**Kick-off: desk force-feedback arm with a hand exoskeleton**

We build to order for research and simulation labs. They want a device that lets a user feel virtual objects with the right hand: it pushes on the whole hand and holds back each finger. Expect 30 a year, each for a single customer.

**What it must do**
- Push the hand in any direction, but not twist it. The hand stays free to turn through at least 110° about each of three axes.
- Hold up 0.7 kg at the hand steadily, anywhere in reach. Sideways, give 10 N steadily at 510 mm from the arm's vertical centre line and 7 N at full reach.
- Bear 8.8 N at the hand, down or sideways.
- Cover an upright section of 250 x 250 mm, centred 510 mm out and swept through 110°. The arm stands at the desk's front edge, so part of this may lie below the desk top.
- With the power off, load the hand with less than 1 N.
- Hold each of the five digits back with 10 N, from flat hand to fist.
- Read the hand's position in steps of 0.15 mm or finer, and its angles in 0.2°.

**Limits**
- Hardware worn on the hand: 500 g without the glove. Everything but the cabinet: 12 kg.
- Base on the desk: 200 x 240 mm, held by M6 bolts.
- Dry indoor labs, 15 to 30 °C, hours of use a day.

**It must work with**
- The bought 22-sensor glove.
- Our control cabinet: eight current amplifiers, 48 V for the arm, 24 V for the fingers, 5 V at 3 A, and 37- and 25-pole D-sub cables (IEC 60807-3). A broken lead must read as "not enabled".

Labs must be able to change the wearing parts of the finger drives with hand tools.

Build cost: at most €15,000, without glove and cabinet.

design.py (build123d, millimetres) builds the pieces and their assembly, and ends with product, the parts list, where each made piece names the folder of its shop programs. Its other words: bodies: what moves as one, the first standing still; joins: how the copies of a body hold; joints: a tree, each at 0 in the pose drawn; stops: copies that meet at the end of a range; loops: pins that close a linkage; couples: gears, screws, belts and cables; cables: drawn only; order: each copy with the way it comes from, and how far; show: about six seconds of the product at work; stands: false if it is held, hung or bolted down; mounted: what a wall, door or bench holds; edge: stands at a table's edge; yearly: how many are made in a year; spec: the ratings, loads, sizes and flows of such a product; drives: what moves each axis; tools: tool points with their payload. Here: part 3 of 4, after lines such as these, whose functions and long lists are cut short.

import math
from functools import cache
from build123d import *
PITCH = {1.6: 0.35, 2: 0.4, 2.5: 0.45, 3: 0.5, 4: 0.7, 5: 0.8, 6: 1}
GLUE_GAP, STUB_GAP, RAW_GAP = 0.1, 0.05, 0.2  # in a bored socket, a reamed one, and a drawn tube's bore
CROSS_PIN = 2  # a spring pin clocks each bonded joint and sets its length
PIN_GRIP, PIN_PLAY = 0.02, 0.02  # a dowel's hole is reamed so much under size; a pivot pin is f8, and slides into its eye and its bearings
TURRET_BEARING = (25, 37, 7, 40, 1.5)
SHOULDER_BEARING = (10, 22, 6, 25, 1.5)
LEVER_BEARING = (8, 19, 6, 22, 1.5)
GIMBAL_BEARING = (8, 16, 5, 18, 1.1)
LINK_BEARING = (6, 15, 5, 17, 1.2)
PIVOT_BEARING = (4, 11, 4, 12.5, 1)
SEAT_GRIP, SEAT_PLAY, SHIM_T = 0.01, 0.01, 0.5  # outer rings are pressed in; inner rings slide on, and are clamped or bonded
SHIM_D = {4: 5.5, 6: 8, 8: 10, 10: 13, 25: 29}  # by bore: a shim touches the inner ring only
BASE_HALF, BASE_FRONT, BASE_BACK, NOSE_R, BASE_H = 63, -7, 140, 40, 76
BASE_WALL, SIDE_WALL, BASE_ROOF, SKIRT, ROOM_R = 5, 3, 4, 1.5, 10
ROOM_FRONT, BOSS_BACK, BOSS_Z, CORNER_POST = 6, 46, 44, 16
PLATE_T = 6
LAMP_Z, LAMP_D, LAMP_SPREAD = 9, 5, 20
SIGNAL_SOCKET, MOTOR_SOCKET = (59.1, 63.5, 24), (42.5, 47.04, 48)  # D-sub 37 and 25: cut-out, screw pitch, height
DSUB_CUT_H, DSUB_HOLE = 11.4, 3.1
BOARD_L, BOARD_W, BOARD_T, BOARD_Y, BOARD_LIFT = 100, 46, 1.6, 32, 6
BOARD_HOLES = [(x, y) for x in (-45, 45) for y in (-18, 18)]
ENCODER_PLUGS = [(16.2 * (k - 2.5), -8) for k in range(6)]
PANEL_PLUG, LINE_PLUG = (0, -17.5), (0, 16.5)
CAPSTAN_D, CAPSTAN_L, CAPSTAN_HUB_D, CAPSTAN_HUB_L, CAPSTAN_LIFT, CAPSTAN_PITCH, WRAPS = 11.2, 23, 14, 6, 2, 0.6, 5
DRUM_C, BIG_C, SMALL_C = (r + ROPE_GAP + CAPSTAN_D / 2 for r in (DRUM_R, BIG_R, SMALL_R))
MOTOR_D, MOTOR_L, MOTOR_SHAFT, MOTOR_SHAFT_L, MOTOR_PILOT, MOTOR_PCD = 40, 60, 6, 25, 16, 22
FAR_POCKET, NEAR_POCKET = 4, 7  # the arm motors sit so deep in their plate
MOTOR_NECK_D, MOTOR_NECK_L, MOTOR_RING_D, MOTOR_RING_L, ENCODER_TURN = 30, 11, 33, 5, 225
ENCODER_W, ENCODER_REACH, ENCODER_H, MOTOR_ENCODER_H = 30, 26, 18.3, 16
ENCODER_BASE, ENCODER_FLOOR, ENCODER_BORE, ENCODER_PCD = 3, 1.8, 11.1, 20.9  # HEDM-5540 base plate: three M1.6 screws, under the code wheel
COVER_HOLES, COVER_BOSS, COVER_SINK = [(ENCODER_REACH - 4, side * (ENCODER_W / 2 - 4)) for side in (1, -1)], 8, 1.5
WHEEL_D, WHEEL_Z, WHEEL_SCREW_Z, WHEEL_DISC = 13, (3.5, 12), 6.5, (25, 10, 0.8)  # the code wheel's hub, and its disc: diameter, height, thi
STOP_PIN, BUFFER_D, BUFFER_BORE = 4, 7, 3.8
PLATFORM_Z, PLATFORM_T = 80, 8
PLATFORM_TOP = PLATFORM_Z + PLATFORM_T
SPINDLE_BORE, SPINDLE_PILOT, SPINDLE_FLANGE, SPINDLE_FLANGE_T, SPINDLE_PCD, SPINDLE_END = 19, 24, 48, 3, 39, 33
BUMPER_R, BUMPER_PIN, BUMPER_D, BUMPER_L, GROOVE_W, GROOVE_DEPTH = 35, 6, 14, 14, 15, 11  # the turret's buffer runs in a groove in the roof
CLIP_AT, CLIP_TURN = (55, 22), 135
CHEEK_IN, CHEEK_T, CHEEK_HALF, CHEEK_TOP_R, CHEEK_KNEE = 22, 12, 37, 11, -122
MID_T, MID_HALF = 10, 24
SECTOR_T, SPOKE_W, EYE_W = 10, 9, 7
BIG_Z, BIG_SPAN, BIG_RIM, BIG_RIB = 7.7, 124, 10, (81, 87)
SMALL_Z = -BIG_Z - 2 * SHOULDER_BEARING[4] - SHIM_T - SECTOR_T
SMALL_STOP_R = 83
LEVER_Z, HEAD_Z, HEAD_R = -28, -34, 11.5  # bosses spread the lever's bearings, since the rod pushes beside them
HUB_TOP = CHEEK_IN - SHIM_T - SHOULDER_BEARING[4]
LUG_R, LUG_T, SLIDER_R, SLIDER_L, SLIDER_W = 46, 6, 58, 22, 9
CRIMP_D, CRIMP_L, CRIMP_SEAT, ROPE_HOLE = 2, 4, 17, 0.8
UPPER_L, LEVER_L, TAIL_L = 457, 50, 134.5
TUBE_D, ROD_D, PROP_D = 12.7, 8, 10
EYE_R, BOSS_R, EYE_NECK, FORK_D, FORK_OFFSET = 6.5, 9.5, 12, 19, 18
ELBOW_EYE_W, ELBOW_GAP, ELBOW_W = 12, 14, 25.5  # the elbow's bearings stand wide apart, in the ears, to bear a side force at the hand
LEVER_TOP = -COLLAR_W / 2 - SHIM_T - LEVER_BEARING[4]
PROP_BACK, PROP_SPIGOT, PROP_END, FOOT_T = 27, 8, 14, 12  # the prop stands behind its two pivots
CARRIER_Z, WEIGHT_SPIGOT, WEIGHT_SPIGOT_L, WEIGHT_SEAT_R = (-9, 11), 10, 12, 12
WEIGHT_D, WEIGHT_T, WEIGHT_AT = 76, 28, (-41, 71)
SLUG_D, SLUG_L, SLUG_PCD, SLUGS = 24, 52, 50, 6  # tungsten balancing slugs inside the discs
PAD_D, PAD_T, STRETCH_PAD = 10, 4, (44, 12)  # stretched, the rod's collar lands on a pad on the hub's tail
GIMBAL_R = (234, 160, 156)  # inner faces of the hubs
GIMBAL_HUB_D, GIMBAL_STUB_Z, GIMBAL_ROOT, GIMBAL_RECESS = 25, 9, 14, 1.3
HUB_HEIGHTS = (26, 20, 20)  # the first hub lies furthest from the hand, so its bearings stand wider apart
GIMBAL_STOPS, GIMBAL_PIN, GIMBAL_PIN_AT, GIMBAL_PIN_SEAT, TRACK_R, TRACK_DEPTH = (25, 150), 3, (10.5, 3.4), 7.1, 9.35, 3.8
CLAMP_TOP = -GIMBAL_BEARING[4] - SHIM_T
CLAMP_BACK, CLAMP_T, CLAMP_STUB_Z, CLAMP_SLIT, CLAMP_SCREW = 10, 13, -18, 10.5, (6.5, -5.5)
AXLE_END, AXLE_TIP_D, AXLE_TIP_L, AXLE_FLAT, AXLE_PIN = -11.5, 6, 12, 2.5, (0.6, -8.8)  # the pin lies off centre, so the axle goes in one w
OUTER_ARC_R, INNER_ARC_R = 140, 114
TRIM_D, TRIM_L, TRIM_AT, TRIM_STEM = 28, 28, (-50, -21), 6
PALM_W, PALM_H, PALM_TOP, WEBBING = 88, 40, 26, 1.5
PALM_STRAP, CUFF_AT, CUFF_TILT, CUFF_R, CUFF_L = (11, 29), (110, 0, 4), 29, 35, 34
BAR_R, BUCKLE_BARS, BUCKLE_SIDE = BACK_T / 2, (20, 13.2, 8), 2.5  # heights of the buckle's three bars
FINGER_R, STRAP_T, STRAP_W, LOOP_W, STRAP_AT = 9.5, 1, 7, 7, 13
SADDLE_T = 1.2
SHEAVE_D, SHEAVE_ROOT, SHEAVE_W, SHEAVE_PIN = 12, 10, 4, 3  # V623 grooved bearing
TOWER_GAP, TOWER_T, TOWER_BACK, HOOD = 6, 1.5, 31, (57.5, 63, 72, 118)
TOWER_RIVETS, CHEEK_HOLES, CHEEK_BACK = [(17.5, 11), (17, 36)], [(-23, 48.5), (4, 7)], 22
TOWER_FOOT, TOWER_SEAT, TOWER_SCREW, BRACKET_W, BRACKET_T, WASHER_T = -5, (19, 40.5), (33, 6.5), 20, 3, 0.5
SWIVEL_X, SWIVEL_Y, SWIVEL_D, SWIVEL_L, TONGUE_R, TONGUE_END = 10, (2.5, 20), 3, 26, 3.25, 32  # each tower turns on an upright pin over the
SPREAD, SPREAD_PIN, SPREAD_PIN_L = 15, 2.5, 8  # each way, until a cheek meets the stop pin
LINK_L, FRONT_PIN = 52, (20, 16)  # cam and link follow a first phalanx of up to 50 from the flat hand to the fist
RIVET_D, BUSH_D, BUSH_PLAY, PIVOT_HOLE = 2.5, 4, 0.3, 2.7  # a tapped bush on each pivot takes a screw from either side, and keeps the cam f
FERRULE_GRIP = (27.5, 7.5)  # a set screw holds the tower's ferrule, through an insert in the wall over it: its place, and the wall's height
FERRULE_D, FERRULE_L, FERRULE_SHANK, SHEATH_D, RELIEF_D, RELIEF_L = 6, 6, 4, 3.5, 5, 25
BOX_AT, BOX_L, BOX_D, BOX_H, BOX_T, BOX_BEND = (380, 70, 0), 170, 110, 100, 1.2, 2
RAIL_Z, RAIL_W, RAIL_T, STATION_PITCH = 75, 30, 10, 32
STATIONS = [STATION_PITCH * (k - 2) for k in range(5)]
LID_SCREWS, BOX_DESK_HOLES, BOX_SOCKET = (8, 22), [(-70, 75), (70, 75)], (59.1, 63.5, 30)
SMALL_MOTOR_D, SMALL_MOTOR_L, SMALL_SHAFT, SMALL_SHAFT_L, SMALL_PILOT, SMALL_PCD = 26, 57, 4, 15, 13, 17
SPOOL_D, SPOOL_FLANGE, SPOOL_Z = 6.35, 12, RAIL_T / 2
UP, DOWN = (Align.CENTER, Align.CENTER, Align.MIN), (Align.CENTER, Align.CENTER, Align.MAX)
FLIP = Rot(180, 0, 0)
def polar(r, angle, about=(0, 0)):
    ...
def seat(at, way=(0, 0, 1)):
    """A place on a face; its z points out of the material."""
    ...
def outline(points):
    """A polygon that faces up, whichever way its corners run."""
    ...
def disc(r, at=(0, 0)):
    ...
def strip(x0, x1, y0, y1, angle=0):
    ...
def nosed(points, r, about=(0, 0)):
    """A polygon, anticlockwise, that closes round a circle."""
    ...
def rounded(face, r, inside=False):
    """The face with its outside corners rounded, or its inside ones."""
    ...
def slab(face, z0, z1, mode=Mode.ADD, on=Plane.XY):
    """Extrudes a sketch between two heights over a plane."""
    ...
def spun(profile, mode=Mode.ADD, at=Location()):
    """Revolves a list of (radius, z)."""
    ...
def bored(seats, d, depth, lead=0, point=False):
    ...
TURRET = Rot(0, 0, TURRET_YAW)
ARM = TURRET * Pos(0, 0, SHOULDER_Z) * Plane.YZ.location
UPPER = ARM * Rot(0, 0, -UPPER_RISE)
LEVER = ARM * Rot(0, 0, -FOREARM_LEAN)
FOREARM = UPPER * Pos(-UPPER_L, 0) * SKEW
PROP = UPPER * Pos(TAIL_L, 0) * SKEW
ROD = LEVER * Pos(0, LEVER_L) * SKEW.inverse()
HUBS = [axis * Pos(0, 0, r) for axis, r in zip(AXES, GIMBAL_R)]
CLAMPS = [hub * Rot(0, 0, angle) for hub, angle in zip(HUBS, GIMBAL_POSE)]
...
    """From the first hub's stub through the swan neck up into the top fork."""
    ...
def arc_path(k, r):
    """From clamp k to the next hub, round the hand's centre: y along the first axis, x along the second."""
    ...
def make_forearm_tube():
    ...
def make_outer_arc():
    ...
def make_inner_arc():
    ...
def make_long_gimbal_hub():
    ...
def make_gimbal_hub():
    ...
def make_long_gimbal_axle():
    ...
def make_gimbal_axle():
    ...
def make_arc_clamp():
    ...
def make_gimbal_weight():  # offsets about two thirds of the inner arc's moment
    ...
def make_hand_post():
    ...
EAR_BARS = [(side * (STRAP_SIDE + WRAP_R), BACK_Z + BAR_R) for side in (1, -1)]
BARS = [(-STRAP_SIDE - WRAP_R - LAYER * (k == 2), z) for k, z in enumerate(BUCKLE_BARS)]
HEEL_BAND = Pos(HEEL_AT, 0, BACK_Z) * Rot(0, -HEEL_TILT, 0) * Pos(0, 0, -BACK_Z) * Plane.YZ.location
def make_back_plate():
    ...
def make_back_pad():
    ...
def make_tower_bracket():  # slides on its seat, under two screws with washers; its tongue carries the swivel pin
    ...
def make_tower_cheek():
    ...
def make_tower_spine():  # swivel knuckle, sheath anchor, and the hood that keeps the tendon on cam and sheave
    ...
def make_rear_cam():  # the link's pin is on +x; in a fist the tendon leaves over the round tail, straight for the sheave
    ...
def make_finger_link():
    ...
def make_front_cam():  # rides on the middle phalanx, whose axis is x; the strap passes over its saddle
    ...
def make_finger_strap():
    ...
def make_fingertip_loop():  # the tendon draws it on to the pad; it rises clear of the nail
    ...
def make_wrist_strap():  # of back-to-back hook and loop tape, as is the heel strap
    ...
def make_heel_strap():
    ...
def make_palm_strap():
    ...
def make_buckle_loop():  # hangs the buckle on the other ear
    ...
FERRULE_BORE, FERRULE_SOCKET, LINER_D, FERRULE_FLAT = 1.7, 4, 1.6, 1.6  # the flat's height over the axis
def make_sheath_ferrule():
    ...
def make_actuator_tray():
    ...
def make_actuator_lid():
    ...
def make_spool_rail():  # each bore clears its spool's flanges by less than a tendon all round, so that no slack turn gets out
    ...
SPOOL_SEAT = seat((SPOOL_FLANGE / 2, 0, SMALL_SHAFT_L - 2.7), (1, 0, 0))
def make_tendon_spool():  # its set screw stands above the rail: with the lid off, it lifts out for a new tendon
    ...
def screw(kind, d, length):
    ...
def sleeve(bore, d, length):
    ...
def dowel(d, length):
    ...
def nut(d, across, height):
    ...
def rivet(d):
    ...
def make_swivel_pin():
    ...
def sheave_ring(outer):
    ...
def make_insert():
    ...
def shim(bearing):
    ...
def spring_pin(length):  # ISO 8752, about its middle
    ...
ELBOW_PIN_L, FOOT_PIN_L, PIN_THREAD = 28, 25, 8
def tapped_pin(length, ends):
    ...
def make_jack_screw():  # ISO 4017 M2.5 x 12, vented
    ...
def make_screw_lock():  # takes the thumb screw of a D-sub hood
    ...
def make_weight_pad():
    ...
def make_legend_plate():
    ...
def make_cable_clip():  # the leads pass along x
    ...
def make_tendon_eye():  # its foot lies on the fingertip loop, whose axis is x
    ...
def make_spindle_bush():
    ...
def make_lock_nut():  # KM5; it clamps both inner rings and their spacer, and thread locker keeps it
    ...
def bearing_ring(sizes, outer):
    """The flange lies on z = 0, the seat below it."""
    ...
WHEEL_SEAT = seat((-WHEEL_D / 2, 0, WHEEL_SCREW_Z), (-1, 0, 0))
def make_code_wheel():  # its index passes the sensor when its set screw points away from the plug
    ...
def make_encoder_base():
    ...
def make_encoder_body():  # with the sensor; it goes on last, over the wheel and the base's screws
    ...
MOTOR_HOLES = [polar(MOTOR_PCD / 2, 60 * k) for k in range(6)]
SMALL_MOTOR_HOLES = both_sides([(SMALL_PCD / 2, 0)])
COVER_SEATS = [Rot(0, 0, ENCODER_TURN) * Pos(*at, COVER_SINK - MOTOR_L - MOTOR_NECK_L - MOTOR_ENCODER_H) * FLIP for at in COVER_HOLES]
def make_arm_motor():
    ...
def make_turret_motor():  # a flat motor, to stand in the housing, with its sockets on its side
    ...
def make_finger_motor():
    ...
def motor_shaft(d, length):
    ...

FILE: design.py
@cache
def dsub(socket):
    w, pitch, _ = socket
    with BuildPart() as part:
        slab(rounded(strip(-pitch / 2 - 3, pitch / 2 + 3, -6.25, 6.25), 1), 0, 1)
        slab(rounded(outline([(1 - w / 2 + 2, -4), (w / 2 - 3, -4), (w / 2 - 1.6, 4), (1.6 - w / 2, 4)]), 2.5), 1, 7)
        slab(rounded(strip(0.8 - w / 2, w / 2 - 0.8, -5.3, 5.3), 3), -9, 0)
        bored([Pos(side * pitch / 2, 0, 1) for side in (1, -1)], DSUB_HOLE, 1)
    return part.part


@cache
def panel_part(square):
    with BuildPart() as part:
        Cylinder(LAMP_D / 2, 14, align=DOWN)
        slab(rounded(strip(-3.5, 3.5, -3.5, 3.5), 0.6) if square else disc(3.1), 0, 2)
    return part.part


@cache
def board_plug(length, width, height):
    with BuildPart() as part:
        Box(length, width, 0.7 * height, align=UP)
        Box(length - 2.4, width - 1.6, height, align=UP)
        slab(strip(-1, 1, 0, width / 2), 0, height)  # key
    return part.part


def make_buckle():  # the strap turns round the middle bar, and the last bar pinches its tail; lifting the tab frees it
    half = (PALM_STRAP[1] - PALM_STRAP[0]) / 2 + 0.3
    (x0, top), _, (x1, low) = BARS
    tab = outline([(x1 - BAR_R, low), (x1 - BAR_R - 1.2, low - 6), (x1 - 1.2, low - 6), (x1 + 1, low)])
    with BuildPart() as part:
        for face in (disc(BAR_R, BARS[0]), disc(BAR_R, BARS[1]), disc(BAR_R, BARS[2]), tab):
            slab(face, -half, half)
        for z in (half, -half - BUCKLE_SIDE):
            slab(rounded(strip(x1 - BAR_R - 0.5, x0 + BAR_R + 0.5, low - 3, top + BAR_R + 0.5), 1.5), z, z + BUCKLE_SIDE)
    return part.part


LEAD_D = 3
LEAD_R = TUBE_D / 2 + LEAD_D / 2 + 0.1


@cache
def cable_tie(spread):
    """Round a tube along z and the leads that lie on its +x side."""
    def loop(grow):
        with BuildSketch() as sketch:
            add([disc(TUBE_D / 2 + grow), *(disc(LEAD_D / 2 + 0.1 + grow, polar(LEAD_R, a)) for a in {-spread, 0, spread})])
            add(outline([polar(TUBE_D / 2 + grow, -spread - 53), polar(LEAD_D / 2 + 0.1 + grow, -spread - 53, polar(LEAD_R, -spread)), polar(LEAD_R + LEAD_D / 2 + grow - 0.1, -spread / 2 - 1),
                         polar(LEAD_R + LEAD_D / 2 + grow - 0.1, spread / 2 + 1), polar(LEAD_D / 2 + 0.1 + grow, spread + 53, polar(LEAD_R, spread)), polar(TUBE_D / 2 + grow, spread + 53), (-2, 0)]))
        return sketch.sketch.face()
    with BuildPart() as tie:
        slab(loop(1), -1.3, 1.3)
        slab(rounded(strip(LEAD_R + 1, LEAD_R + 6.2, -2.4, 2.4), 1), -2.3, 2.3)
        slab(loop(0.02), -3, 3, Mode.SUBTRACT)
    return tie.part


# The sensor glove, drawn solid as it is worn. Palm sections: x, width, bottom, top
PALM_SECTIONS = [(1, 80, 3, 20), (5, 85.5, -6, 24), *((x, PALM_W - 0.2, PALM_TOP - PALM_H + 0.1, PALM_TOP - 0.1) for x in (PALM_STRAP[0] + 2, 21, PALM_STRAP[1])),
                 (50, 86, -17, PALM_TOP - 0.2), (68, 80, -21, PALM_TOP - 0.8), (82, 74, -24, PALM_TOP - 0.3)]
THENAR = ((66, -33, -9), (0.72, 0.42, 0.55), 41, 22)
KNUCKLE_R, WRIST_AT = 11, (98, 0, 3)
SEAM_W, SEAM_ANGLE, PATCH = 1, 50, ((43, -70, -19), 13)  # the patch on the ball of the thumb: a point over it, and its radius


def oval(width, height):
    """A smooth outline, squarer as it gets wider."""
    power = 2 / (2 + 0.72 * (width / height - 1))
    points = [Vector(*(math.copysign(abs(v) ** power, v) * size / 2 for v, size in zip(polar(1, 15 * k - 82.5), (width, height)))) for k in range(24)]
    return Face(Wire([Edge.make_spline(points, periodic=True, parameters=list(range(25)))]))


def thenar(grow=0):
    at, way, long, wide = THENAR
    half = Edge.make_ellipse(long + grow, wide + grow, Plane((0, 0), x_dir=(0, 1, 0), z_dir=(0, 0, 1)), 180, 360)
    return seat(at, way) * Solid.revolve(Plane.XZ * Face(Wire([half, Edge.make_line(half @ 1, half @ 0)])), 360, Axis.Z)


def make_glove_palm():
    cuff = Plane(CUFF.position, x_dir=(0, 1, 0), z_dir=Plane(CUFF).z_dir)
    wrist = oval(2 * CUFF_R - 2, 2 * CUFF_R - 2)
    with BuildPart() as palm:
        loft([*(Plane.YZ.offset(x) * Pos(0, (z0 + z1) / 2) * oval(width, z1 - z0) for x, width, z0, z1 in PALM_SECTIONS),
              Plane(WRIST_AT, x_dir=(0, 1, 0), z_dir=(1, 0, -0.25)) * wrist, cuff * wrist])
        slab(disc(CUFF_R), -0.5, CUFF_L + 1, on=cuff)
        slab(disc(CUFF_R - 2), 6, CUFF_L + 1, Mode.SUBTRACT, cuff)
        add(thenar())
        add(thenar(0.7) & seat(PATCH[0], (0, 1, 0)) * Solid.make_cylinder(PATCH[1], 30))
        for digit in DIGIT.values():
            root = digit.knuckle * Rot(0, 0, digit.phalanges[0][1]) * Rot(0, -90, 0)
            add(root * Solid.revolve(Plane.XZ * nosed([(KNUCKLE_R + 2, 30), (-KNUCKLE_R - 2, 30)], KNUCKLE_R + 0.05).split(Plane.YZ), 360, Axis.Z), mode=Mode.SUBTRACT)
    return palm.part


def phalanx(digit, k):
    r0, r1 = ((KNUCKLE_R - 0.3, FINGER_R - 0.1), (FINGER_R - 0.02, FINGER_R - 0.02), (FINGER_R - 0.1, FINGER_R - 0.1))[k]
    length, droop = digit.phalanges[k]
    return [(0, 0), (r0, 0), (r1, length), (0, length)], seat((*digit.joints[k], 0), (*polar(-1, droop), 0))


def finger_joint(digit, k, mode=Mode.ADD, play=0):
    with Locations(Pos(*digit.joints[k]) * Rot(0, 0, 20)):
        Sphere((KNUCKLE_R, FINGER_R + 0.25, FINGER_R + 0.15, FINGER_R + 0.05)[k] + play, mode=mode)


def seams(digit, k, margin):
    """The two seams of the sensor's sleeve, along one phalanx."""
    (_, (r0, _), (r1, length), _), _ = phalanx(digit, k)
    for side in (1, -1):
        start, end = ((Pos(*digit.joints[k]) * Rot(0, 0, digit.phalanges[k][1]) * Pos(-x, *polar(r, side * SEAM_ANGLE))).position
                      for x, r in ((margin, r0 - 0.1), (length - margin, r1 + 0.1)))
        bored([seat(start, start - end)], SEAM_W, (end - start).length)


def make_glove_knuckle():
    with BuildPart() as knuckle:
        Sphere(KNUCKLE_R)
    return knuckle.part


def glove_stall(name):
    """From the knuckle to the middle joint."""
    digit = DIGIT[name]
    profile, place = phalanx(digit, 0)
    with BuildPart() as stall:
        spun(profile, at=place)
        finger_joint(digit, 1)
        seams(digit, 0, 5)
        finger_joint(digit, 0, Mode.SUBTRACT, 0.03)
    return stall.part


def glove_tip(name):
    """The last two phalanges; the last joint keeps its bend"""
    digit = DIGIT[name]
    with BuildPart() as tip:
        for k in (1, 2):
            profile, place = phalanx(digit, k)
            spun(profile, at=place)
            finger_joint(digit, k + 1)
        for k in (1, 2):
            seams(digit, k, 3)
        profile, place = phalanx(digit, 0)
        spun([(r and r + 0.05, z) for r, z in profile], Mode.SUBTRACT, place)
        finger_joint(digit, 1, Mode.SUBTRACT, 0.03)
    return tip.part


# Places of the copies
def pair(place, width):
    """Two flanged bearings, one from each side of an eye."""
    return [place * Pos(0, 0, width / 2), place * FLIP * Pos(0, 0, width / 2)]


def between(place, z0, z1):
    return pair(place * Pos(0, 0, (z0 + z1) / 2), z1 - z0)


def along_x(place, x):
    return place * Pos(x, 0) * Rot(0, 90, 0)


ARC_PLANE = Plane.XZ.location
TUBES = {  # body: the tube's frame and centre line
    "upper link": (UPPER, ((0, 0), 180, [UPPER_L])),
    "forearm": (FOREARM, forearm_path()),
    "outer arc": (CLAMPS[0] * Pos(0, 0, -GIMBAL_R[0]) * ARC_PLANE, arc_path(0, OUTER_ARC_R)),
    "inner arc": (CLAMPS[1] * Pos(0, 0, -GIMBAL_R[1]) * ARC_PLANE, arc_path(1, INNER_ARC_R)),
}


def on_tube(body, distance, turn):
    """So far along a tube: z along it, x turned from its left toward the front of its plane."""
    frame, path = TUBES[body]
    for edge in centre_line(*path):
        if distance <= edge.length:
            way = edge % (distance / edge.length)
            return frame * Plane(edge @ (distance / edge.length), x_dir=(-way.Y, way.X, 0), z_dir=way).location * Rot(0, 0, turn)
        distance -= edge.length


# Cable ties: distance along the tube, and the side that the leads lie on
TIES = {"upper link": [(36, 10), (100, 30), (209, 105), (329, 120), (431, 85)], "forearm": [(12, 80), (62, 75), (127, 140), (180, 125)],
        "outer arc": [(110, 150), (235, 170)], "inner arc": [(90, 190), (138, 175), (176, 150)]}
TIE_SPREAD = 23
# The leads arch over the elbow's axis, with slack for the stretched arm: each place of the middle lead, and the step to its neighbours
ELBOW_ARCH = [((-17, -16, 12), (3, 0, -2)), ((-11.5, -5.5, 21.5), (2, -1.5, -3)), ((4, 2, 19.5), (0.5, -3.5, -1)), ((14, 0.5, 11), (0, -3.5, 0))]

TURRET_BEARINGS = between(TURRET, BOSS_Z, BOSS_Z + TURRET_SEAT_L)
SHOULDER_BEARINGS = between(UPPER, -BIG_Z, HUB_TOP) + between(LEVER, LEVER_Z, SMALL_Z + SECTOR_T)
SHOULDER_SHIMS = [SHOULDER_BEARINGS[k] * Pos(0, 0, SHOULDER_BEARING[4]) for k in (0, 1, 3)]
PIVOTS = [FOREARM, FOREARM * Pos(0, LEVER_L), PROP * Pos(0, LEVER_L), ROD * Pos(0, 0, (HEAD_Z + LEVER_TOP) / 2), PROP * Pos(0, 0, BIG_Z + SECTOR_T / 2)]
SPOOLS = [RAIL * Pos(x, RAIL_W / 2) for x in STATIONS]
SPOOL_SHAFTS = [s * Rot(0, 0, 90) for s in SPOOLS]
PIVOT_BEARINGS = pair(PIVOTS[1], EYE_W) + pair(PIVOTS[2], EYE_W)
LINK_BEARINGS = pair(PIVOTS[0], ELBOW_W) + pair(PIVOTS[4], SECTOR_T)
LEVER_BEARINGS = pair(PIVOTS[3], LEVER_TOP - HEAD_Z)
GIMBAL_BEARINGS = [b for hub, height in zip(HUBS, HUB_HEIGHTS) for b in between(hub, 0, height - GIMBAL_RECESS)]
MOTOR_FACES = (FAR_POCKET - MID_T / 2, MID_T / 2 - NEAR_POCKET)
ARM_MOTORS = [ARM * Pos(0, -BIG_C, MOTOR_FACES[0]), ARM * Pos(0, -SMALL_C, MOTOR_FACES[1]) * Rot(0, 180, 0)]
ENCODERS = [hub * Pos(0, 0, height) for hub, height in zip(HUBS, HUB_HEIGHTS)]
WHEELS = [clamp * Pos(0, 0, height) * Rot(0, 0, -90) for clamp, height in zip(CLAMPS, HUB_HEIGHTS)]
ARM_CANS = [ARM_MOTORS[0] * Rot(0, 0, 180), ARM_MOTORS[1]]
CAPSTANS = [DRUM_MOTOR * Pos(0, 0, CAPSTAN_LIFT + CAPSTAN_L) * FLIP] + [m * Pos(0, 0, CAPSTAN_LIFT) for m in ARM_MOTORS]
SIDE_PLATES = [ARM * Pos(0, 0, CHEEK_IN), ARM * Pos(0, 0, -CHEEK_IN - CHEEK_T)]
SHAFT_ENDS = [ARM * side * Pos(0, 0, CHEEK_IN + CHEEK_T) for side in (Location(), FLIP)]
SECTORS = [UPPER, LEVER]
ROPE_ENDS = [sector * s for sector, s in zip(SECTORS, ROPE_SEATS)]
JACKS = [TURRET * a * JACK_SEAT for a in ANCHORS]
SLIDER_PLACES = [sector * s for sector, s in zip(SECTORS, SLIDERS)]
CRIMPS = [j * Pos(0, 0, 4.7) for j in JACKS] + [s * Pos(SLIDER_R, 0) * SLIDER_ROPE * Pos(0, 0, -CRIMP_SEAT) for s in SLIDER_PLACES]
COLLAR = ROD * FLIP
FOOT_PIN = PROP * Pos(0, 0, -FOOT_T / 2)
PIN_ENDS = pair(FOREARM, ELBOW_PIN_L) + [FOOT_PIN * Pos(0, 0, FOOT_PIN_L)]
UPPER_TUBE, ROD_TUBE = along_x(UPPER, EYE_NECK - UPPER_L), along_x(ROD, EYE_NECK - UPPER_L)
TUBE_PINS = [UPPER_TUBE * UPPER_PINS[0], PROP * PROP_PINS[0], *(hub * STUB_PINS[0] for hub in HUBS), *(clamp * STUB_PINS[1] for clamp in CLAMPS[:2]), COLLAR * COLLAR_PIN]
LONG_PINS = [PIVOTS[0] * FORK_PINS[0], PIVOTS[1] * FORK_PINS[1], PROP * PROP_PINS[1] * Pos(0, 0, sum(CARRIER_Z) / 2), *(HAND * s for s in POST_PIN_SEATS)]

PADS = [PROP * FOLD_SEAT * seat((0, 0, 0), (0, 1, 0)), UPPER * seat((*STRETCH_PAD, 0), (0, -1, 0))]
WEIGHT_AXIS = PROP * Pos(*WEIGHT_AT, CARRIER_Z[1])
CLIP = TURRET * Pos(*CLIP_AT, PLATFORM_TOP) * Rot(0, 0, CLIP_TURN)
MOTOR_PLUG_L, MOTOR_PLUG_T = 28, 7
MOTOR_PLUGS = [Plane((BASE_HALF - SIDE_WALL, 76, z), x_dir=(0, 1, 0), z_dir=(-1, 0, 0)).location for z in (47, 56)]
BOARD = Pos(0, BOARD_Y, PLATE_T + BOARD_LIFT)
BOX_DSUB = BOX * Plane((0, BOX_D, BOX_SOCKET[2]), x_dir=(1, 0, 0), z_dir=(0, 1, 0)).location
DSUBS = list(zip(SOCKET_SEATS + [BOX_DSUB], (SIGNAL_SOCKET, MOTOR_SOCKET, BOX_SOCKET)))
DSUB_LOCKS = [place * Pos(side * socket[1] / 2, 0) for place, socket in DSUBS for side in (1, -1)]
FINGERS = list(DIGIT.values())
FERRULES = [HAND * f.tower * TOWER_MOUTH for f in FINGERS] + [RAIL * s for s in RAIL_MOUTHS]
LINK_PINS = [HAND * f.link * Pos(x, 0) for f in FINGERS for x in (0, LINK_L)]
SIDES = (TOWER_GAP / 2, -TOWER_GAP / 2 - TOWER_T)
RIVET_HEAD = Pos(0, 0, TOWER_GAP / 2 + TOWER_T)
SHEAVES, SHEAVE_SHIM = [HAND * f.sheave for f in FINGERS], (TOWER_GAP - SHEAVE_W) / 2
ROUND_FINGER = Rot(0, 90, 0)
PALM_BAND = HAND * Plane.YZ.offset(sum(PALM_STRAP) / 2).location
BUCKLE_LOOP = PALM_BAND * Pos(BARS[0][0], (BARS[0][1] + EAR_BARS[1][1]) / 2, (PALM_STRAP[0] - PALM_STRAP[1]) / 2) * Rot(0, 0, 90)

if __name__ == "__main__":
    cap, button, sunk, grub = (lambda d, length, kind=kind: screw(kind, d, length) for kind in ("cap", "button", "sunk", "set"))
    rings = lambda places, sizes, outer: [place * bearing_ring(sizes, outer) for place in places]
    copies = lambda piece, places: [place * piece for place in places]
    assembly = Compound(children=[
        Location() * make_housing(),  # Housing-1
        Location() * make_base_plate(),  # Base plate-1
        *copies(sunk(4, 12), BASE_SEATS),  # Base screw
        LAMP_SEATS[0] * panel_part(True),  # Power lamp-1
        LAMP_SEATS[1] * panel_part(False),  # Enable button-1
        LAMP_SEATS[2] * panel_part(True),  # Force lamp-1
        Location() * make_legend_plate(),  # Legend plate-1
        SOCKET_SEATS[0] * dsub(SIGNAL_SOCKET),  # Signal socket-1
        BOX_DSUB * dsub(BOX_SOCKET),  # Box connector-1
        SOCKET_SEATS[1] * dsub(MOTOR_SOCKET),  # Motor socket-1
        *copies(make_screw_lock(), [s * Pos(0, 0, 1) for s in DSUB_LOCKS]),  # Socket screw
        *copies(nut(3, 5.5, 2.4), [s * Pos(0, 0, -BOX_T - 2.4) * Rot(0, 0, 30) for s in DSUB_LOCKS[4:]]),  # Socket nut
        BOARD * make_interface_board(),  # Interface board-1
        *copies(sleeve(3.2, 6, BOARD_LIFT), [BOARD * Pos(x, y, -BOARD_LIFT) for x, y in BOARD_HOLES]),  # Board spacer
        *copies(cap(3, 12), [BOARD * Pos(x, y, BOARD_T) for x, y in BOARD_HOLES]),  # Board screw
        *copies(board_plug(15.9, 4.5, 8), [BOARD * Pos(x, y, BOARD_T) for x, y in ENCODER_PLUGS]),  # Encoder plug
        BOARD * Pos(*PANEL_PLUG, BOARD_T) * board_plug(17.4, 5.8, 10),  # Panel plug-1
        BOARD * Pos(*LINE_PLUG, BOARD_T) * board_plug(58.4, 8.9, 14),  # Line plug-1
        *copies(board_plug(MOTOR_PLUG_L, 8, MOTOR_PLUG_T), MOTOR_PLUGS),  # Motor plug
        DRUM_MOTOR * make_turret_motor(),  # Turret motor-1
        DRUM_MOTOR * motor_shaft(MOTOR_SHAFT, MOTOR_SHAFT_L),  # Turret motor shaft-1
        *copies(sunk(4, 10), ROOF_SEATS),  # Roof screw
        *copies(dowel(STOP_PIN, 8), [s * Pos(0, 0, -5) for s in BASE_STOPS] + [TURRET * s * Pos(0, 0, -4.5) for s in PLATFORM_STOPS]),  # Turret stop pin
        TURRET * BUMPER_SEAT * Pos(0, 0, -PLATFORM_T) * dowel(BUMPER_PIN, PLATFORM_T + BUMPER_L),  # Buffer pin-1
        TURRET * BUMPER_SEAT * sleeve(BUMPER_PIN - 0.2, BUMPER_D, BUMPER_L),  # Turret buffer-1
        *rings(TURRET_BEARINGS, TURRET_BEARING, True),  # Turret bearing outer
        *rings(TURRET_BEARINGS, TURRET_BEARING, False),  # Turret bearing inner
        TURRET * Pos(0, 0, BOSS_Z + TURRET_SEAT_L / 2) * make_turret_spacer(),  # Turret spacer-1
        TURRET * make_spindle(),  # Spindle-1
        TURRET_BEARINGS[1] * Pos(0, 0, TURRET_BEARING[4]) * shim(TURRET_BEARING),  # Spindle shim-1
        TURRET * Pos(0, 0, BOSS_Z - TURRET_BEARING[4] - SHIM_T) * make_lock_nut(),  # Lock nut-1
        TURRET * Pos(0, 0, SPINDLE_END) * make_spindle_bush(),  # Spindle bush-1
        TURRET * make_platform(),  # Platform-1
        CLIP * make_cable_clip(),  # Cable clip-1
        *copies(sunk(3, 10), [TURRET * s * Pos(0, 0, SPINDLE_FLANGE_T) for s in SPINDLE_SEATS]),  # Spindle screw
        *copies(make_rope_anchor(), [TURRET * a for a in ANCHORS]),  # Rope anchor
        *copies(button(2.5, 12), [TURRET * a * s for a in ANCHORS for s in ANCHOR_SEATS]),  # Anchor screw
        *copies(make_jack_screw(), [j * Pos(0, 0, 3) for j in JACKS]),  # Jack screw
        *copies(nut(2.5, 5, 2), JACKS),  # Jack nut
        *copies(sleeve(0.6, CRIMP_D, CRIMP_L), CRIMPS),  # Rope crimp
        SIDE_PLATES[0] * make_near_plate(),  # Near plate-1
        SIDE_PLATES[1] * make_far_plate(),  # Far plate-1
        ARM * make_motor_plate(),  # Motor plate-1
        *copies(sunk(4, 16), [TURRET * s for s in FOOT_SEATS]),  # Foot screw
        *copies(dowel(STOP_PIN, 24), [ARM * Pos(*p, CHEEK_IN + CHEEK_T - 24) for p in BIG_STOPS] + [ARM * Pos(0, -SMALL_STOP_R, MID_T / 2 - 24)]),  # Sector stop pin
        *copies(sleeve(BUFFER_BORE, BUFFER_D, 12), [ARM * Pos(*p, CHEEK_IN - 12) for p in BIG_STOPS] + [ARM * Pos(0, -SMALL_STOP_R, -MID_T / 2 - 12)]),  # Sector buffer
        ARM * make_shoulder_shaft(),  # Shoulder shaft-1
        ARM * Pos(0, 0, (HUB_TOP - BIG_Z) / 2) * make_shoulder_spacer(),  # Shoulder spacer-1
        ARM * Pos(0, 0, (LEVER_Z + SMALL_Z + SECTOR_T) / 2) * make_lever_spacer(),  # Lever spacer-1
        *copies(shim(SHOULDER_BEARING), SHOULDER_SHIMS),  # Lever shim
        *copies(sleeve(6.4, 12, 1.6), SHAFT_ENDS),  # Shaft washer
        *copies(button(6, 10), [s * Pos(0, 0, 1.6) for s in SHAFT_ENDS]),  # Shaft screw
        *rings(SHOULDER_BEARINGS, SHOULDER_BEARING, True),  # Shoulder bearing outer
        *rings(SHOULDER_BEARINGS, SHOULDER_BEARING, False),  # Shoulder bearing inner
        *copies(make_arm_motor(), ARM_CANS),  # Arm motor
        *copies(sleeve(MOTOR_NECK_D, MOTOR_RING_D, MOTOR_RING_L), [m * Pos(0, 0, -MOTOR_L - MOTOR_RING_L) for m in ARM_CANS]),  # Motor end ring
        *copies(cap(2, 6), [m * s for m in ARM_CANS for s in COVER_SEATS]),  # Cover screw
        *copies(motor_shaft(MOTOR_SHAFT, MOTOR_SHAFT_L), ARM_MOTORS),  # Arm motor shaft
        *copies(cap(3, 12), [ARM_MOTORS[0] * s * Pos(0, 0, MID_T - FAR_POCKET) for s in MOTOR_SEATS]),  # Far motor screw
        *copies(cap(3, 8), [ARM_MOTORS[1] * s * Pos(0, 0, MID_T - NEAR_POCKET) for s in MOTOR_SEATS]),  # Near motor screw
        *copies(make_capstan(), CAPSTANS),  # Capstan
        *copies(grub(3, 4), [c * CAPSTAN_SEAT * Pos(0, 0, -0.5) for c in CAPSTANS]),  # Capstan screw
        UPPER * make_shoulder_sector(),  # Shoulder sector-1
        LEVER * make_elbow_sector(),  # Elbow sector-1
        UPPER * make_shoulder_hub(),  # Shoulder hub-1
        *copies(cap(3, 12), [UPPER * s * Pos(0, 0, -3.2) for s in HUB_SEATS]),  # Hub screw
        *copies(make_rope_slider(), [s * Pos(SLIDER_R, 0) for s in SLIDER_PLACES]),  # Rope slider
        *copies(cap(4, 20), [s * LUG_SEAT for s in SLIDER_PLACES]),  # Tension screw
        *copies(nut(4, 7, 2), [s * LUG_SEAT * Pos(0, 0, -LUG_T - 2) for s in SLIDER_PLACES]),  # Tension nut
        *copies(sleeve(3.2, 6, 0.8), ROPE_ENDS),  # Rope eyelet
        *copies(button(3, 6), [s * Pos(0, 0, 0.8) for s in ROPE_ENDS]),  # Rope screw
        UPPER_TUBE * make_upper_tube(),  # Upper tube-1
        UPPER * Pos(-UPPER_L, 0) * make_elbow_eye(),  # Elbow eye-1
        FOREARM * make_elbow_fork(),  # Elbow fork-1
        PIVOTS[1] * make_top_fork(),  # Top fork-1
        FOREARM * make_forearm_tube(),  # Forearm tube-1
        ROD_TUBE * make_parallel_rod(),  # Parallel rod-1
        *copies(make_rod_eye(), [ROD * Pos(-UPPER_L, 0), ROD * Pos(TAIL_L, 0) * Rot(0, 0, 180)]),  # Rod eye
        COLLAR * make_rod_collar(),  # Rod collar-1
        PROP * Pos(PROP_BACK, 0) * Rot(-90, 0, 0) * make_prop(),  # Prop-1
        PROP * make_prop_foot(),  # Prop foot-1
        PROP * make_weight_carrier(),  # Weight carrier-1
        *copies(spring_pin(14), TUBE_PINS),  # Tube pin
        UPPER_TUBE * UPPER_PINS[1] * spring_pin(16),  # Root pin-1
        *copies(spring_pin(12), [c * AXLE_PIN_SEAT for c in CLAMPS]),  # Axle pin
        *copies(spring_pin(8), [ROD_TUBE * s for s in ROD_PINS[::2]]),  # Rod pin
        *copies(spring_pin(18), LONG_PINS),  # Long pin
        *rings(PIVOT_BEARINGS, PIVOT_BEARING, True),  # Pivot bearing outer
        *rings(PIVOT_BEARINGS, PIVOT_BEARING, False),  # Pivot bearing inner
        *copies(shim(PIVOT_BEARING), [b * Pos(0, 0, PIVOT_BEARING[4]) for b in PIVOT_BEARINGS]),  # Pivot shim
        *rings(LINK_BEARINGS, LINK_BEARING, True),  # Link bearing outer
        *rings(LINK_BEARINGS, LINK_BEARING, False),  # Link bearing inner
        *rings(LEVER_BEARINGS, LEVER_BEARING, True),  # Lever bearing outer
        *rings(LEVER_BEARINGS, LEVER_BEARING, False),  # Lever bearing inner
        COLLAR * Pos(0, 0, JOURNAL_END) * button(5, 8),  # Collar screw-1
        *copies(shim(GIMBAL_BEARING), [c * Pos(0, 0, CLAMP_TOP) for c in CLAMPS]),  # Axle shim
        PROP * Pos(0, 0, FOOT_T / 2) * shim(LINK_BEARING),  # Foot shim-1
        PIVOTS[0] * Pos(0, 0, -ELBOW_PIN_L / 2) * tapped_pin(ELBOW_PIN_L, 2),  # Elbow pin-1
        FOOT_PIN * tapped_pin(FOOT_PIN_L, 1),  # Foot pin-1
        PIVOTS[1] * Pos(0, 0, -9) * dowel(PIVOT_BEARING[0] - PIN_PLAY, 18),  # Fork pin-1
        PIVOTS[2] * Pos(0, 0, CARRIER_Z[0]) * dowel(PIVOT_BEARING[0] - PIN_PLAY, 20),  # Prop pin-1
        *copies(button(4, 6), PIN_ENDS),  # Pivot screw
        *copies(make_counterweight(), [WEIGHT_AXIS, WEIGHT_AXIS * Pos(0, 0, 2 * WEIGHT_T) * FLIP]),  # Counterweight
        *copies(dowel(SLUG_D - STUB_GAP, SLUG_L), [WEIGHT_AXIS * s * Pos(0, 0, -SLUG_L / 2) for s in SLUG_SEATS]),  # Balance slug
        WEIGHT_AXIS * Pos(0, 0, 2 * WEIGHT_T) * sleeve(5.3, 15, 2),  # Weight washer-1
        WEIGHT_AXIS * Pos(0, 0, 2 * WEIGHT_T + 2) * cap(5, 55),  # Weight screw-1
        *copies(make_weight_pad(), PADS),  # Weight pad
        HUBS[0] * make_long_gimbal_hub(),  # Long gimbal hub-1
        *copies(make_gimbal_hub(), HUBS[1:]),  # Gimbal hub
        *rings(GIMBAL_BEARINGS, GIMBAL_BEARING, True),  # Gimbal bearing outer
        *rings(GIMBAL_BEARINGS, GIMBAL_BEARING, False),  # Gimbal bearing inner
        CLAMPS[0] * make_long_gimbal_axle(),  # Long gimbal axle-1
        *copies(make_gimbal_axle(), CLAMPS[1:]),  # Gimbal axle
        *copies(make_encoder_base(), ENCODERS),  # Encoder base
        *copies(cap(1.6, 6), [e * s * Pos(0, 0, ENCODER_FLOOR) for e in ENCODERS for s in ENCODER_SEATS]),  # Encoder screw
        *copies(make_code_wheel(), WHEELS),  # Code wheel
        *copies(grub(2.5, 3), [w * WHEEL_SEAT * Pos(0, 0, AXLE_FLAT + 3 - WHEEL_D / 2) for w in WHEELS]),  # Wheel screw
        *copies(make_encoder_body(), ENCODERS),  # Gimbal encoder
        *copies(cap(2, 16), [e * Pos(*at, ENCODER_H - COVER_SINK) for e in ENCODERS for at in COVER_HOLES]),  # Encoder cover screw
        *copies(make_arc_clamp(), CLAMPS[:2]),  # Arc clamp
        *copies(cap(2.5, 10), [c * s * Pos(0, 0, -2.7) for c in CLAMPS for s in CLAMP_SEATS]),  # Clamp screw
        *copies(dowel(GIMBAL_PIN, 12), [c * Pos(*GIMBAL_PIN_AT, CLAMP_TOP - GIMBAL_PIN_SEAT) for c in CLAMPS]),  # Gimbal stop pin
        TUBES["outer arc"][0] * make_outer_arc(),  # Outer arc-1
        TUBES["inner arc"][0] * make_inner_arc(),  # Inner arc-1
        along_x(CLAMPS[1] * Pos(0, 0, CLAMP_STUB_Z), -48.5) * dowel(TRIM_STEM, 50),  # Weight stem-1
        CLAMPS[1] * Pos(TRIM_AT[0], 0, TRIM_AT[1]) * make_gimbal_weight(),  # Gimbal weight-1
        CLAMPS[2] * make_hand_post(),  # Hand post-1
        *copies(cable_tie(TIE_SPREAD), [on_tube(body, *tie) for body in list(TIES)[:3] for tie in TIES[body]]),  # Cable tie
        *copies(cable_tie(0), [on_tube("inner arc", *tie) for tie in TIES["inner arc"]]),  # Short tie
        HAND * make_back_plate(),  # Back plate-1
        HAND * Pos(0, 0, PALM_TOP) * make_back_pad(),  # Back pad-1
        *copies(make_insert(), [HAND * s * Pos(0, 0, -CLAMP_T) for s in POST_SEATS]),  # Post insert
        *copies(cap(2.5, 12), [HAND * s * Pos(0, 0, -5) for s in POST_SEATS]),  # Post screw
        *copies(make_tower_bracket(), [HAND * f.tower for f in FINGERS]),  # Tower bracket
        *copies(make_swivel_pin(), [HAND * f.swivel * Pos(0, 0, SWIVEL_Y[1] - SWIVEL_Y[0] + 0.2) for f in FINGERS]),  # Swivel pin
        *copies(dowel(SPREAD_PIN, SPREAD_PIN_L), [HAND * f.tower * SPREAD_SEAT * Pos(0, 0, -SPREAD_PIN_L / 2) for f in FINGERS]),  # Spread stop pin
        *copies(make_tower_spine(), [HAND * f.tower for f in FINGERS]),  # Tower spine
        *copies(make_tower_cheek(), [HAND * f.tower * Pos(0, 0, z) for f in FINGERS for z in SIDES]),  # Tower cheek
        *copies(make_insert(), [HAND * f.tower * TOWER_GRIP for f in FINGERS]),  # Sheath insert
        *copies(grub(2.5, 5), [HAND * f.tower * TOWER_GRIP * Pos(0, 0, FERRULE_FLAT + 5 - FERRULE_GRIP[1]) for f in FINGERS]),  # Sheath screw
        *copies(grub(2.5, 3), [RAIL * s * Pos(0, 0, FERRULE_FLAT + 3 + SPOOL_Z - RAIL_T) for s in RAIL_GRIPS]),  # Ferrule screw
        *copies(rivet(RIVET_D), [HAND * f.tower * Pos(*p) * RIVET_HEAD for f in FINGERS for p in TOWER_RIVETS]),  # Spine rivet
        *copies(make_insert(), [HAND * f.tower * s for f in FINGERS for s in TOWER_SEATS]),  # Tower insert
        *copies(sleeve(2.7, 6, WASHER_T), [HAND * f.tower * s * Pos(0, 0, BRACKET_T) for f in FINGERS for s in TOWER_SEATS]),  # Tower washer
        *copies(button(2.5, 8), [HAND * f.tower * s * Pos(0, 0, BRACKET_T + WASHER_T) for f in FINGERS for s in TOWER_SEATS]),  # Tower screw
        *copies(sheave_ring(True), SHEAVES),  # Sheave outer
        *copies(sheave_ring(False), SHEAVES),  # Sheave inner
        *copies(sleeve(SHEAVE_PIN + 0.1, 5, SHEAVE_SHIM), [s * Pos(0, 0, z) for s in SHEAVES for z in (SHEAVE_W / 2, -TOWER_GAP / 2)]),  # Sheave shim
        *copies(button(3, 12), [s * RIVET_HEAD for s in SHEAVES]),  # Sheave screw
        *copies(nut(3, 5.5, 2.4), [s * FLIP * RIVET_HEAD for s in SHEAVES]),  # Sheave nut
        *copies(make_rear_cam(), [HAND * f.cam for f in FINGERS]),  # Rear cam
        *copies(make_finger_link(), [HAND * f.link * Pos(0, 0, z) for f in FINGERS for z in SIDES]),  # Finger link
        *copies(button(2.5, 4), [p * side * RIVET_HEAD for p in LINK_PINS + [HAND * f.tower for f in FINGERS] for side in (Location(), FLIP)]),  # Cam screw
        *copies(sleeve(2.5, BUSH_D, TOWER_GAP), [p * Pos(0, 0, -TOWER_GAP / 2) for p in LINK_PINS + [HAND * f.tower for f in FINGERS]]),  # Pivot bush
        *copies(make_front_cam(), [HAND * f.saddle for f in FINGERS]),  # Front cam
        *copies(make_finger_strap(), [HAND * f.saddle * Pos(0, SADDLE_T / 2) * ROUND_FINGER for f in FINGERS]),  # Finger strap
        *copies(make_fingertip_loop(), [HAND * f.loop * ROUND_FINGER for f in FINGERS]),  # Fingertip loop
        *copies(make_tendon_eye(), [HAND * f.loop for f in FINGERS]),  # Tendon eye
        *copies(make_sheath_ferrule(), FERRULES),  # Sheath ferrule
        *copies(sleeve(0.8, LINER_D, 9), [f * Pos(0, 0, -FERRULE_L - 1) for f in FERRULES]),  # Ferrule liner
        PALM_BAND * make_palm_strap(),  # Palm strap-1
        PALM_BAND * make_buckle(),  # Buckle-1
        BUCKLE_LOOP * make_buckle_loop(),  # Buckle loop-1
        HAND * HEEL_BAND * make_heel_strap(),  # Heel strap-1
        HAND * CUFF * Pos(0, 0, CUFF_L / 2) * make_wrist_strap(),  # Wrist strap-1
        HAND * make_glove_palm(),  # Glove palm-1
        *copies(make_glove_knuckle(), [HAND * f.knuckle for f in FINGERS]),  # Glove knuckle
        HAND * DIGIT["index"].knuckle * glove_stall("index"),  # Glove index-1
        HAND * DIGIT["middle"].knuckle * glove_stall("middle"),  # Glove middle-1
        HAND * DIGIT["ring"].knuckle * glove_stall("ring"),  # Glove ring-1
        HAND * DIGIT["little"].knuckle * glove_stall("little"),  # Glove little-1
        HAND * DIGIT["thumb"].knuckle * glove_stall("thumb"),  # Glove thumb-1
        HAND * DIGIT["index"].knuckle * glove_tip("index"),  # Glove index tip-1
        HAND * DIGIT["middle"].knuckle * glove_tip("middle"),  # Glove middle tip-1
        HAND * DIGIT["ring"].knuckle * glove_tip("ring"),  # Glove ring tip-1
        HAND * DIGIT["little"].knuckle * glove_tip("little"),  # Glove little tip-1
        HAND * DIGIT["thumb"].knuckle * glove_tip("thumb"),  # Glove thumb tip-1
        BOX * make_actuator_tray(),  # Actuator tray-1
        BOX * make_actuator_lid(),  # Actuator lid-1
        RAIL * make_spool_rail(),  # Spool rail-1
        *copies(button(3, 6), [RAIL * s * Pos(0, 0, BOX_T) for s in RAIL_SEATS + LID_SEATS]),  # Box screw
        *copies(make_finger_motor(), SPOOLS),  # Finger motor
        *copies(motor_shaft(SMALL_SHAFT, SMALL_SHAFT_L), SPOOL_SHAFTS),  # Finger motor shaft
        *copies(cap(2, 16), [RAIL * s for s in SMALL_MOTOR_SEATS]),  # Finger motor screw
        *copies(make_tendon_spool(), SPOOL_SHAFTS),  # Tendon spool
        *copies(grub(2.5, 4), [s * SPOOL_SEAT * Pos(0, 0, -0.5) for s in SPOOL_SHAFTS]),  # Spool screw
    ])


# The product
def n(name, *numbers):
    """Copies by number; a range counts from its start to its end."""
    return [f"{name}-{k}" for item in numbers for k in (range(item[0], item[1] + 1) if isinstance(item, tuple) else [item])]


def spot(place, *at):
    return [round(v, 3) for v in (place * Pos(*(at or (0, 0, 0)))).position]


def way(place, *direction):
    return [round(v, 6) for v in ((place * Pos(*direction)).position - place.position).normalized()]


def made(material, finish, *names, **more):
    return {name: {"folder": name.lower().replace(" ", "_"), "material": material, "finish": finish, **more} for name in names}


def bought(what, *names, **more):
    return {name: {"bought": what, **more} for name in names}


def female(d, start, end, pitch=None):
    return {"male": False, "d": d, "pitch": pitch or PITCH[d], "from": list(start), "to": list(end)}


def male(d, z0, z1, pitch=None):
    return {**female(d, (0, 0, z0), (0, 0, z1), pitch), "male": True}


def motor(what, case, shaft, grams, holes, d, cover=()):
    return {**bought(what, case, finish="black paint", material="steel", grams=grams[0], threads=[female(d, (*p, 0), (*p, -7)) for p in holes] + [female(2, spot(s), spot(s, 0, 0, -7)) for s in cover]),
            **bought(what, shaft, finish="steel", material="steel", grams=grams[1])}


def bearing(name, code, sizes):
    return bought(f"flanged ball bearing {code} ZZ, {sizes[0]} x {sizes[1]} x {sizes[2]}", f"{name} outer", f"{name} inner", finish="steel", material="bearing steel 100Cr6")


ALUMINIUM, SHEET, STAINLESS, SATIN = "aluminium 6061-T6", "aluminium 5052-H32", "stainless steel 303", "#c9c9c6 anodised aluminium"
ALLOY_STEEL, HARD_ALUMINIUM, CHEEK_GREY = "alloy steel 42CrMo4", "aluminium 7075-T6", "#5e5a58 anodised aluminium"
ARM_MOTOR = "coreless DC servo motor 40 x 71, 48 V 150 W, 187 mNm, 60.3 mNm/A, with kit optical encoder 1000 lines and index"
ENCODER = "optical kit encoder HEDM-5540, 1000 lines and index, 5 V, 6 mm shaft"
GLOVE, GLOVE_FINISH = "sensor glove, right hand, 22 bend sensors, 5 V", "#c9a27c fabric"
PIECES = {
    **made(ALUMINIUM, SATIN, "Housing", "Base plate", "Platform", "Rope anchor", "Near plate", "Far plate", "Motor plate", "Shoulder sector", "Elbow sector", "Shoulder hub", "Rope slider",
           "Upper tube", "Elbow eye", "Elbow fork", "Top fork", "Forearm tube", "Rod eye", "Prop", "Prop foot", "Weight carrier", "Gimbal hub", "Arc clamp", "Outer arc",
           "Inner arc", "Hand post", "Spool rail", "Long gimbal hub"),
    **made(ALUMINIUM, "aluminium", "Shoulder spacer", "Lever spacer", "Turret spacer"),
    **made(STAINLESS, "stainless steel", "Shoulder shaft", "Rod collar", "Capstan", "Counterweight", "Gimbal weight", "Sheath ferrule", "Tendon spool"),
    **made(ALLOY_STEEL, "blackened steel", "Gimbal axle", "Long gimbal axle"), **made(HARD_ALUMINIUM, SATIN, "Parallel rod"),

    **made(STAINLESS, "stainless steel", "Spindle", threads=[male(TURRET_BEARING[0], *SPINDLE_THREAD, 1.5)]),
    **made(ALUMINIUM, CHEEK_GREY, "Tower bracket"),
    **made("PA12", "black plastic", "Back plate", "Tower spine"),
    **made("PA12", "#303034 plastic", "Rear cam", "Front cam"),
    **made(SHEET, CHEEK_GREY, "Tower cheek"),
    **made(SHEET, "#2a2a2e anodised aluminium", "Finger link"),
    **made(SHEET, "#2a2a2e paint", "Actuator tray", "Actuator lid"),
    **made("foam", "black foam", "Back pad"),
    **made("fabric", "#1c1c1e fabric", "Finger strap", "Palm strap", "Buckle loop", "Heel strap", "Wrist strap"),
    **made("fabric", "#4a4a4e fabric", "Fingertip loop"),
    **made("FR4", "green plastic", "Interface board"),
    **motor("flat brushless DC servo motor 60 x 43, open rotor, 48 V 150 W, 437 mNm, 113 mNm/A, with Hall sensors and encoder 1024 lines and index", "Turret motor", "Turret motor shaft", (368, 12), TURRET_MOTOR_HOLES, 4),
    **motor(ARM_MOTOR, "Arm motor", "Arm motor shaft", (486, 12), MOTOR_HOLES, 3, COVER_SEATS), **bought(ARM_MOTOR, "Motor end ring", finish="aluminium", material=ALUMINIUM, grams=2),
    **motor("coreless DC servo motor 26 x 57, 24 V, 44 mNm, 35 mNm/A, with optical encoder 500 lines", "Finger motor", "Finger motor shaft", (166, 4), SMALL_MOTOR_HOLES, 2),
    **bought(ENCODER, "Gimbal encoder", finish="black plastic", material="PC", grams=11),
    **bought(ENCODER, "Encoder base", finish="black plastic", material="PC", grams=4, threads=[female(2, (*at, COVER_BOSS), (*at, 0)) for at in COVER_HOLES]),
    **bought(ENCODER, "Code wheel", finish="aluminium", material=ALUMINIUM, grams=2, threads=[female(2.5, spot(WHEEL_SEAT), spot(WHEEL_SEAT, 0, 0, (AXLE_TIP_D - WHEEL_D) / 2))]),
    **bearing("Turret bearing", "F6805", TURRET_BEARING), **bearing("Shoulder bearing", "F6900", SHOULDER_BEARING), **bearing("Lever bearing", "F698", LEVER_BEARING),
    **bearing("Gimbal bearing", "F688", GIMBAL_BEARING), **bearing("Pivot bearing", "F694", PIVOT_BEARING), **bearing("Link bearing", "F696", LINK_BEARING),
    **bought("lock nut KM5, M25 x 1.5", "Lock nut", finish="steel", material="steel", threads=[female(TURRET_BEARING[0], (0, 0, 0), (0, 0, -7), 1.5)]),
    **{name: {"bought": f"hardened ground shaft 6 f8 x {length}, tapped M4", "finish": "steel", "material": "bearing steel 100Cr6",
              "threads": [female(4, (0, 0, length), (0, 0, length - PIN_THREAD)), female(4, (0, 0, 0), (0, 0, PIN_THREAD))][:ends]} for name, length, ends in (("Elbow pin", ELBOW_PIN_L, 2), ("Foot pin", FOOT_PIN_L, 1))},
    **bought("vented hexagon bolt M2.5 x 12, bore 0.8", "Jack screw", finish="stainless steel", material="stainless steel 304", threads=[male(2.5, 0, -12)]),
    **bought("D-sub screw lock, M3 x 6 stud, 4-40 socket", "Socket screw", finish="zinc steel", material="steel", threads=[male(3, 0, -6)]),
    **bought("panel lamp, green LED 2 V 10 mA, 5 mm hole", "Power lamp", finish="#0f5c50 plastic", material="PC", grams=1),
    **bought("panel lamp, amber LED 2 V 10 mA, 5 mm hole", "Force lamp", finish="#9c7c0c plastic", material="PC", grams=1),
    **bought("miniature push button 30 V 0.1 A, 5 mm hole", "Enable button", finish="black plastic", material="PA6", grams=1),
    **bought("D-sub 37 panel socket, 5 A", "Signal socket", finish="zinc steel", material="steel", grams=18),
    # Motor current comes in on pins, so the box's cable can't go into the arm's signal socket
    **bought("D-sub 37 panel plug, 5 A", "Box connector", finish="zinc steel", material="steel", grams=18),
    **bought("D-sub 25 panel plug, 5 A", "Motor socket", finish="zinc steel", material="steel", grams=13),
    **bought("JST PH 7-pole header with plug", "Encoder plug", finish="white plastic", material="PA6", grams=1),
    **bought("JST XH 6-pole header with plug", "Panel plug", finish="white plastic", material="PA6", grams=1),
    **bought("IDC 40-pole box header with plug", "Line plug", finish="grey plastic", material="PBT-GF30", grams=8),
    **bought("Micro-Fit 2-pole plug and socket, 8.5 A; the plug passes through the spindle", "Motor plug", finish="black plastic", material="PA6", grams=2),
    **bought("self-adhesive legend plate 45 x 5 x 0.5", "Legend plate", finish="white plastic", material="PC"),
    **bought("self-adhesive nylon cable clip", "Cable clip", finish="white plastic", material="PA6"),
    **bought("nylon spacer 3.2 x 6 x 6", "Board spacer", finish="white plastic", material="PA6"),
    **bought("rubber buffer sleeve 3.8 x 7 x 12", "Sector buffer", finish="black rubber", material="rubber NBR"),
    **bought("rubber buffer sleeve 5.8 x 14 x 14", "Turret buffer", finish="black rubber", material="rubber NBR"),
    **bought("nylon snap bush for a 19 mm hole", "Spindle bush", finish="black plastic", material="PA6"),
    **bought("PTFE liner 0.8 x 1.6", "Ferrule liner", finish="white plastic", material="PTFE"),  # the end of the sheath's own liner, so the sheath keeps it in place
    **bought("V-groove ball bearing V623 ZZ, 3 x 12 x 4", "Sheave outer", "Sheave inner", finish="steel", material="bearing steel 100Cr6"),
    **bought("inner ring shim 3 x 5 x 1", "Sheave shim", finish="steel", material="steel"),
    **bought("hardened headed dowel 3 m6 x 26, head 5 x 1", "Swivel pin", finish="steel", material="bearing steel 100Cr6"),
    **bought("tapped brass spacer M2.5 x 4 x 6", "Pivot bush", finish="brass", material="brass C360", threads=[female(2.5, (0, 0, 0), (0, 0, TOWER_GAP))]),
    **{name: {"bought": f"inner ring shim {bore} x {SHIM_D[bore]:g} x {SHIM_T}", "finish": "steel", "material": "steel"} for name, bore in (("Pivot shim", 4), ("Foot shim", 6), ("Axle shim", 8), ("Lever shim", 10), ("Spindle shim", 25))},
    **{name: {"bought": f"spring pin ISO 8752 {CROSS_PIN} x {length}", "finish": "blackened steel", "material": "steel"} for name, length in (("Rod pin", 8), ("Axle pin", 12), ("Tube pin", 14), ("Root pin", 16), ("Long pin", 18))},
    **bought("tungsten alloy balancing slug 24 e8 x 52, 18 g/cm3", "Balance slug", finish="steel", material="tungsten alloy", grams=421),
    **bought("thick washer DIN 7349 5.3 x 15 x 2", "Weight washer", finish="stainless steel", material="stainless steel 304"),
    **bought("sew-on eye 2 x 4 with a 7 mm foot", "Tendon eye", finish="black plastic", material="PA6"),
    **bought("crimp sleeve for 0.5 mm tungsten rope", "Rope crimp", finish="stainless steel", material="stainless steel 304"),
    **bought("crimp eyelet M3 for 0.5 mm tungsten rope", "Rope eyelet", finish="stainless steel", material="stainless steel 304"),
    **bought("hardened dowel pin ISO 8734 4 x 24", "Sector stop pin", finish="steel", material="bearing steel 100Cr6"),
    **bought("hardened dowel pin ISO 8734 6 x 22", "Buffer pin", finish="steel", material="bearing steel 100Cr6"),
    **bought("hardened dowel pin ISO 8734 3 x 12", "Gimbal stop pin", finish="steel", material="bearing steel 100Cr6"),
    **bought("hardened ground pin 4 f8 x 18", "Fork pin", finish="blackened steel", material="bearing steel 100Cr6"),
    **bought("hardened ground pin 4 f8 x 20", "Prop pin", finish="steel", material="bearing steel 100Cr6"),
    **bought("nylon cable tie 2.5 x 100", "Cable tie", "Short tie", finish="white plastic", material="PA6", flexible=True),
    **bought("ladder-lock buckle for 18 mm webbing", "Buckle", finish="#28282a plastic", material="acetal (POM)"),
    **bought(GLOVE, "Glove palm", finish=GLOVE_FINISH, material="fabric", grams=50), **bought(GLOVE, "Glove knuckle", finish=GLOVE_FINISH, material="fabric", grams=1),
    **bought(GLOVE, *(f"Glove {name}{end}" for name in DIGIT for end in ("", " tip")), finish=GLOVE_FINISH, material="fabric", grams=3),
    # Screws in metal are set with medium thread locker, but for those that tighten the ropes
    **bought("ISO10642 M4x12", "Base screw"), **bought("ISO10642 M4x16", "Foot screw"), **bought("ISO10642 M3x10", "Spindle screw"),
    **bought("ISO4032 M3", "Socket nut"), **bought("ISO4032 M2.5", "Jack nut"), **bought("ISO7380 M2.5x12", "Anchor screw"), **bought("ISO10642 M4x10", "Roof screw"),
    **bought("ISO7380 M3x6", "Rope screw", "Box screw"), **bought("ISO7380 M6x10", "Shaft screw", finish="blackened steel"), **bought("ISO7380 M5x8", "Collar screw", finish="blackened steel"),
    **bought("ISO4762 M3x12", "Board screw"), **bought("ISO4762 M3x12", "Hub screw", "Far motor screw", finish="blackened steel"), **bought("ISO4762 M3x8", "Near motor screw", finish="blackened steel"),
    **bought("ISO4762 M4x20", "Tension screw", finish="blackened steel"), **bought("ISO7380 M4x6", "Pivot screw", finish="blackened steel"), **bought("ISO4762 M5x55", "Weight screw", finish="blackened steel"),
    **bought("ISO4762 M2x6", "Cover screw", finish="brass"), **bought("ISO4762 M2x16", "Encoder cover screw", finish="brass"), **bought("ISO4762 M1.6x6", "Encoder screw"), **bought("ISO4762 M2x16", "Finger motor screw"),
    **bought("ISO4762 M2.5x10", "Clamp screw", finish="blackened steel"), **bought("ISO4762 M2.5x12", "Post screw", finish="blackened steel"),
    **bought("ISO4026 M3x4", "Capstan screw"), **bought("ISO4026 M2.5x3", "Wheel screw"), **bought("ISO4026 M2.5x4", "Spool screw"), **bought("ISO7380 M2.5x8", "Tower screw", finish="blackened steel"),
    **bought("ISO4035 M4", "Tension nut"), **bought("ISO7089 M6", "Shaft washer"), **bought("INSERT M2.5x5", "Post insert", "Tower insert"),
    **bought("ISO2338 4x8", "Turret stop pin"), **bought("ISO2338 6x50", "Weight stem"), **bought("ISO2338 2.5x8", "Spread stop pin"), **bought("ISO7089 M2.5", "Tower washer"),
    **bought("FOOT 10x4", "Weight pad", finish="light grey rubber"), **bought("RIVET 2.5x9", "Spine rivet", finish=CHEEK_GREY),
    **bought("ISO7380 M2.5x4", "Cam screw"), **bought("ISO7380 M3x12", "Sheave screw"), **bought("ISO4032 M3", "Sheave nut"),
    **bought("ISO4026 M2.5x5", "Sheath screw"), **bought("ISO4026 M2.5x3", "Ferrule screw"), **bought("INSERT M2.5x5", "Sheath insert"),
}


GIMBAL_HUBS, GIMBAL_AXLES = (["Long gimbal " + name + "-1", *n("Gimbal " + name, 1, 2)] for name in ("hub", "axle"))


def hub_parts(k):
    return [GIMBAL_HUBS[k - 1], *n("Gimbal bearing outer", 2 * k - 1, 2 * k), *n("Encoder base", k), *n("Encoder screw", (3 * k - 2, 3 * k)), *n("Gimbal encoder", k),
            *n("Encoder cover screw", 2 * k - 1, 2 * k), *n("Tube pin", 2 + k)]


def axle_parts(k):
    return [GIMBAL_AXLES[k - 1], *(f"{part}-{k}" for part in ("Axle shim", "Axle pin", "Code wheel", "Wheel screw", "Gimbal stop pin")), *n("Gimbal bearing inner", 2 * k - 1, 2 * k),
            *n("Clamp screw", 2 * k - 1, 2 * k)]


def tensioner(k):
    return n("Rope slider", k) + n("Rope crimp", 2 + k) + n("Tension screw", k) + n("Tension nut", k) + n("Rope eyelet", k) + n("Rope screw", k)


BODIES = {
    "base": ["Housing-1"],
    "turret": ["Platform-1", "Spindle-1", "Lock nut-1", "Near plate-1", "Far plate-1", "Motor plate-1", "Shoulder shaft-1", "Shoulder spacer-1", "Lever spacer-1", *n("Turret bearing inner", 1, 2),
               "Spindle bush-1", "Spindle shim-1", "Turret spacer-1", *n("Lever shim", (1, 3)), "Buffer pin-1", "Turret buffer-1", "Cable clip-1", *n("Jack nut", 1, 2), *n("Rope crimp", 1, 2),
               *n("Turret stop pin", 3, 4), *n("Spindle screw", (1, 4)), *n("Rope anchor", 1, 2), *n("Anchor screw", (1, 4)), *n("Jack screw", 1, 2), *n("Foot screw", (1, 6)),
               *n("Sector stop pin", (1, 3)), *n("Sector buffer", (1, 3)), *n("Shaft washer", 1, 2), *n("Shaft screw", 1, 2), *n("Shoulder bearing inner", (1, 4)),
               *n("Arm motor", 1, 2), *n("Motor end ring", 1, 2), *n("Cover screw", (1, 4)), *n("Far motor screw", (1, 4)), *n("Near motor screw", (1, 4))],
    "turret rotor": ["Turret motor shaft-1", "Capstan-1", "Capstan screw-1"],
    "shoulder rotor": ["Arm motor shaft-1", "Capstan-2", "Capstan screw-2"],
    "elbow rotor": ["Arm motor shaft-2", "Capstan-3", "Capstan screw-3"],
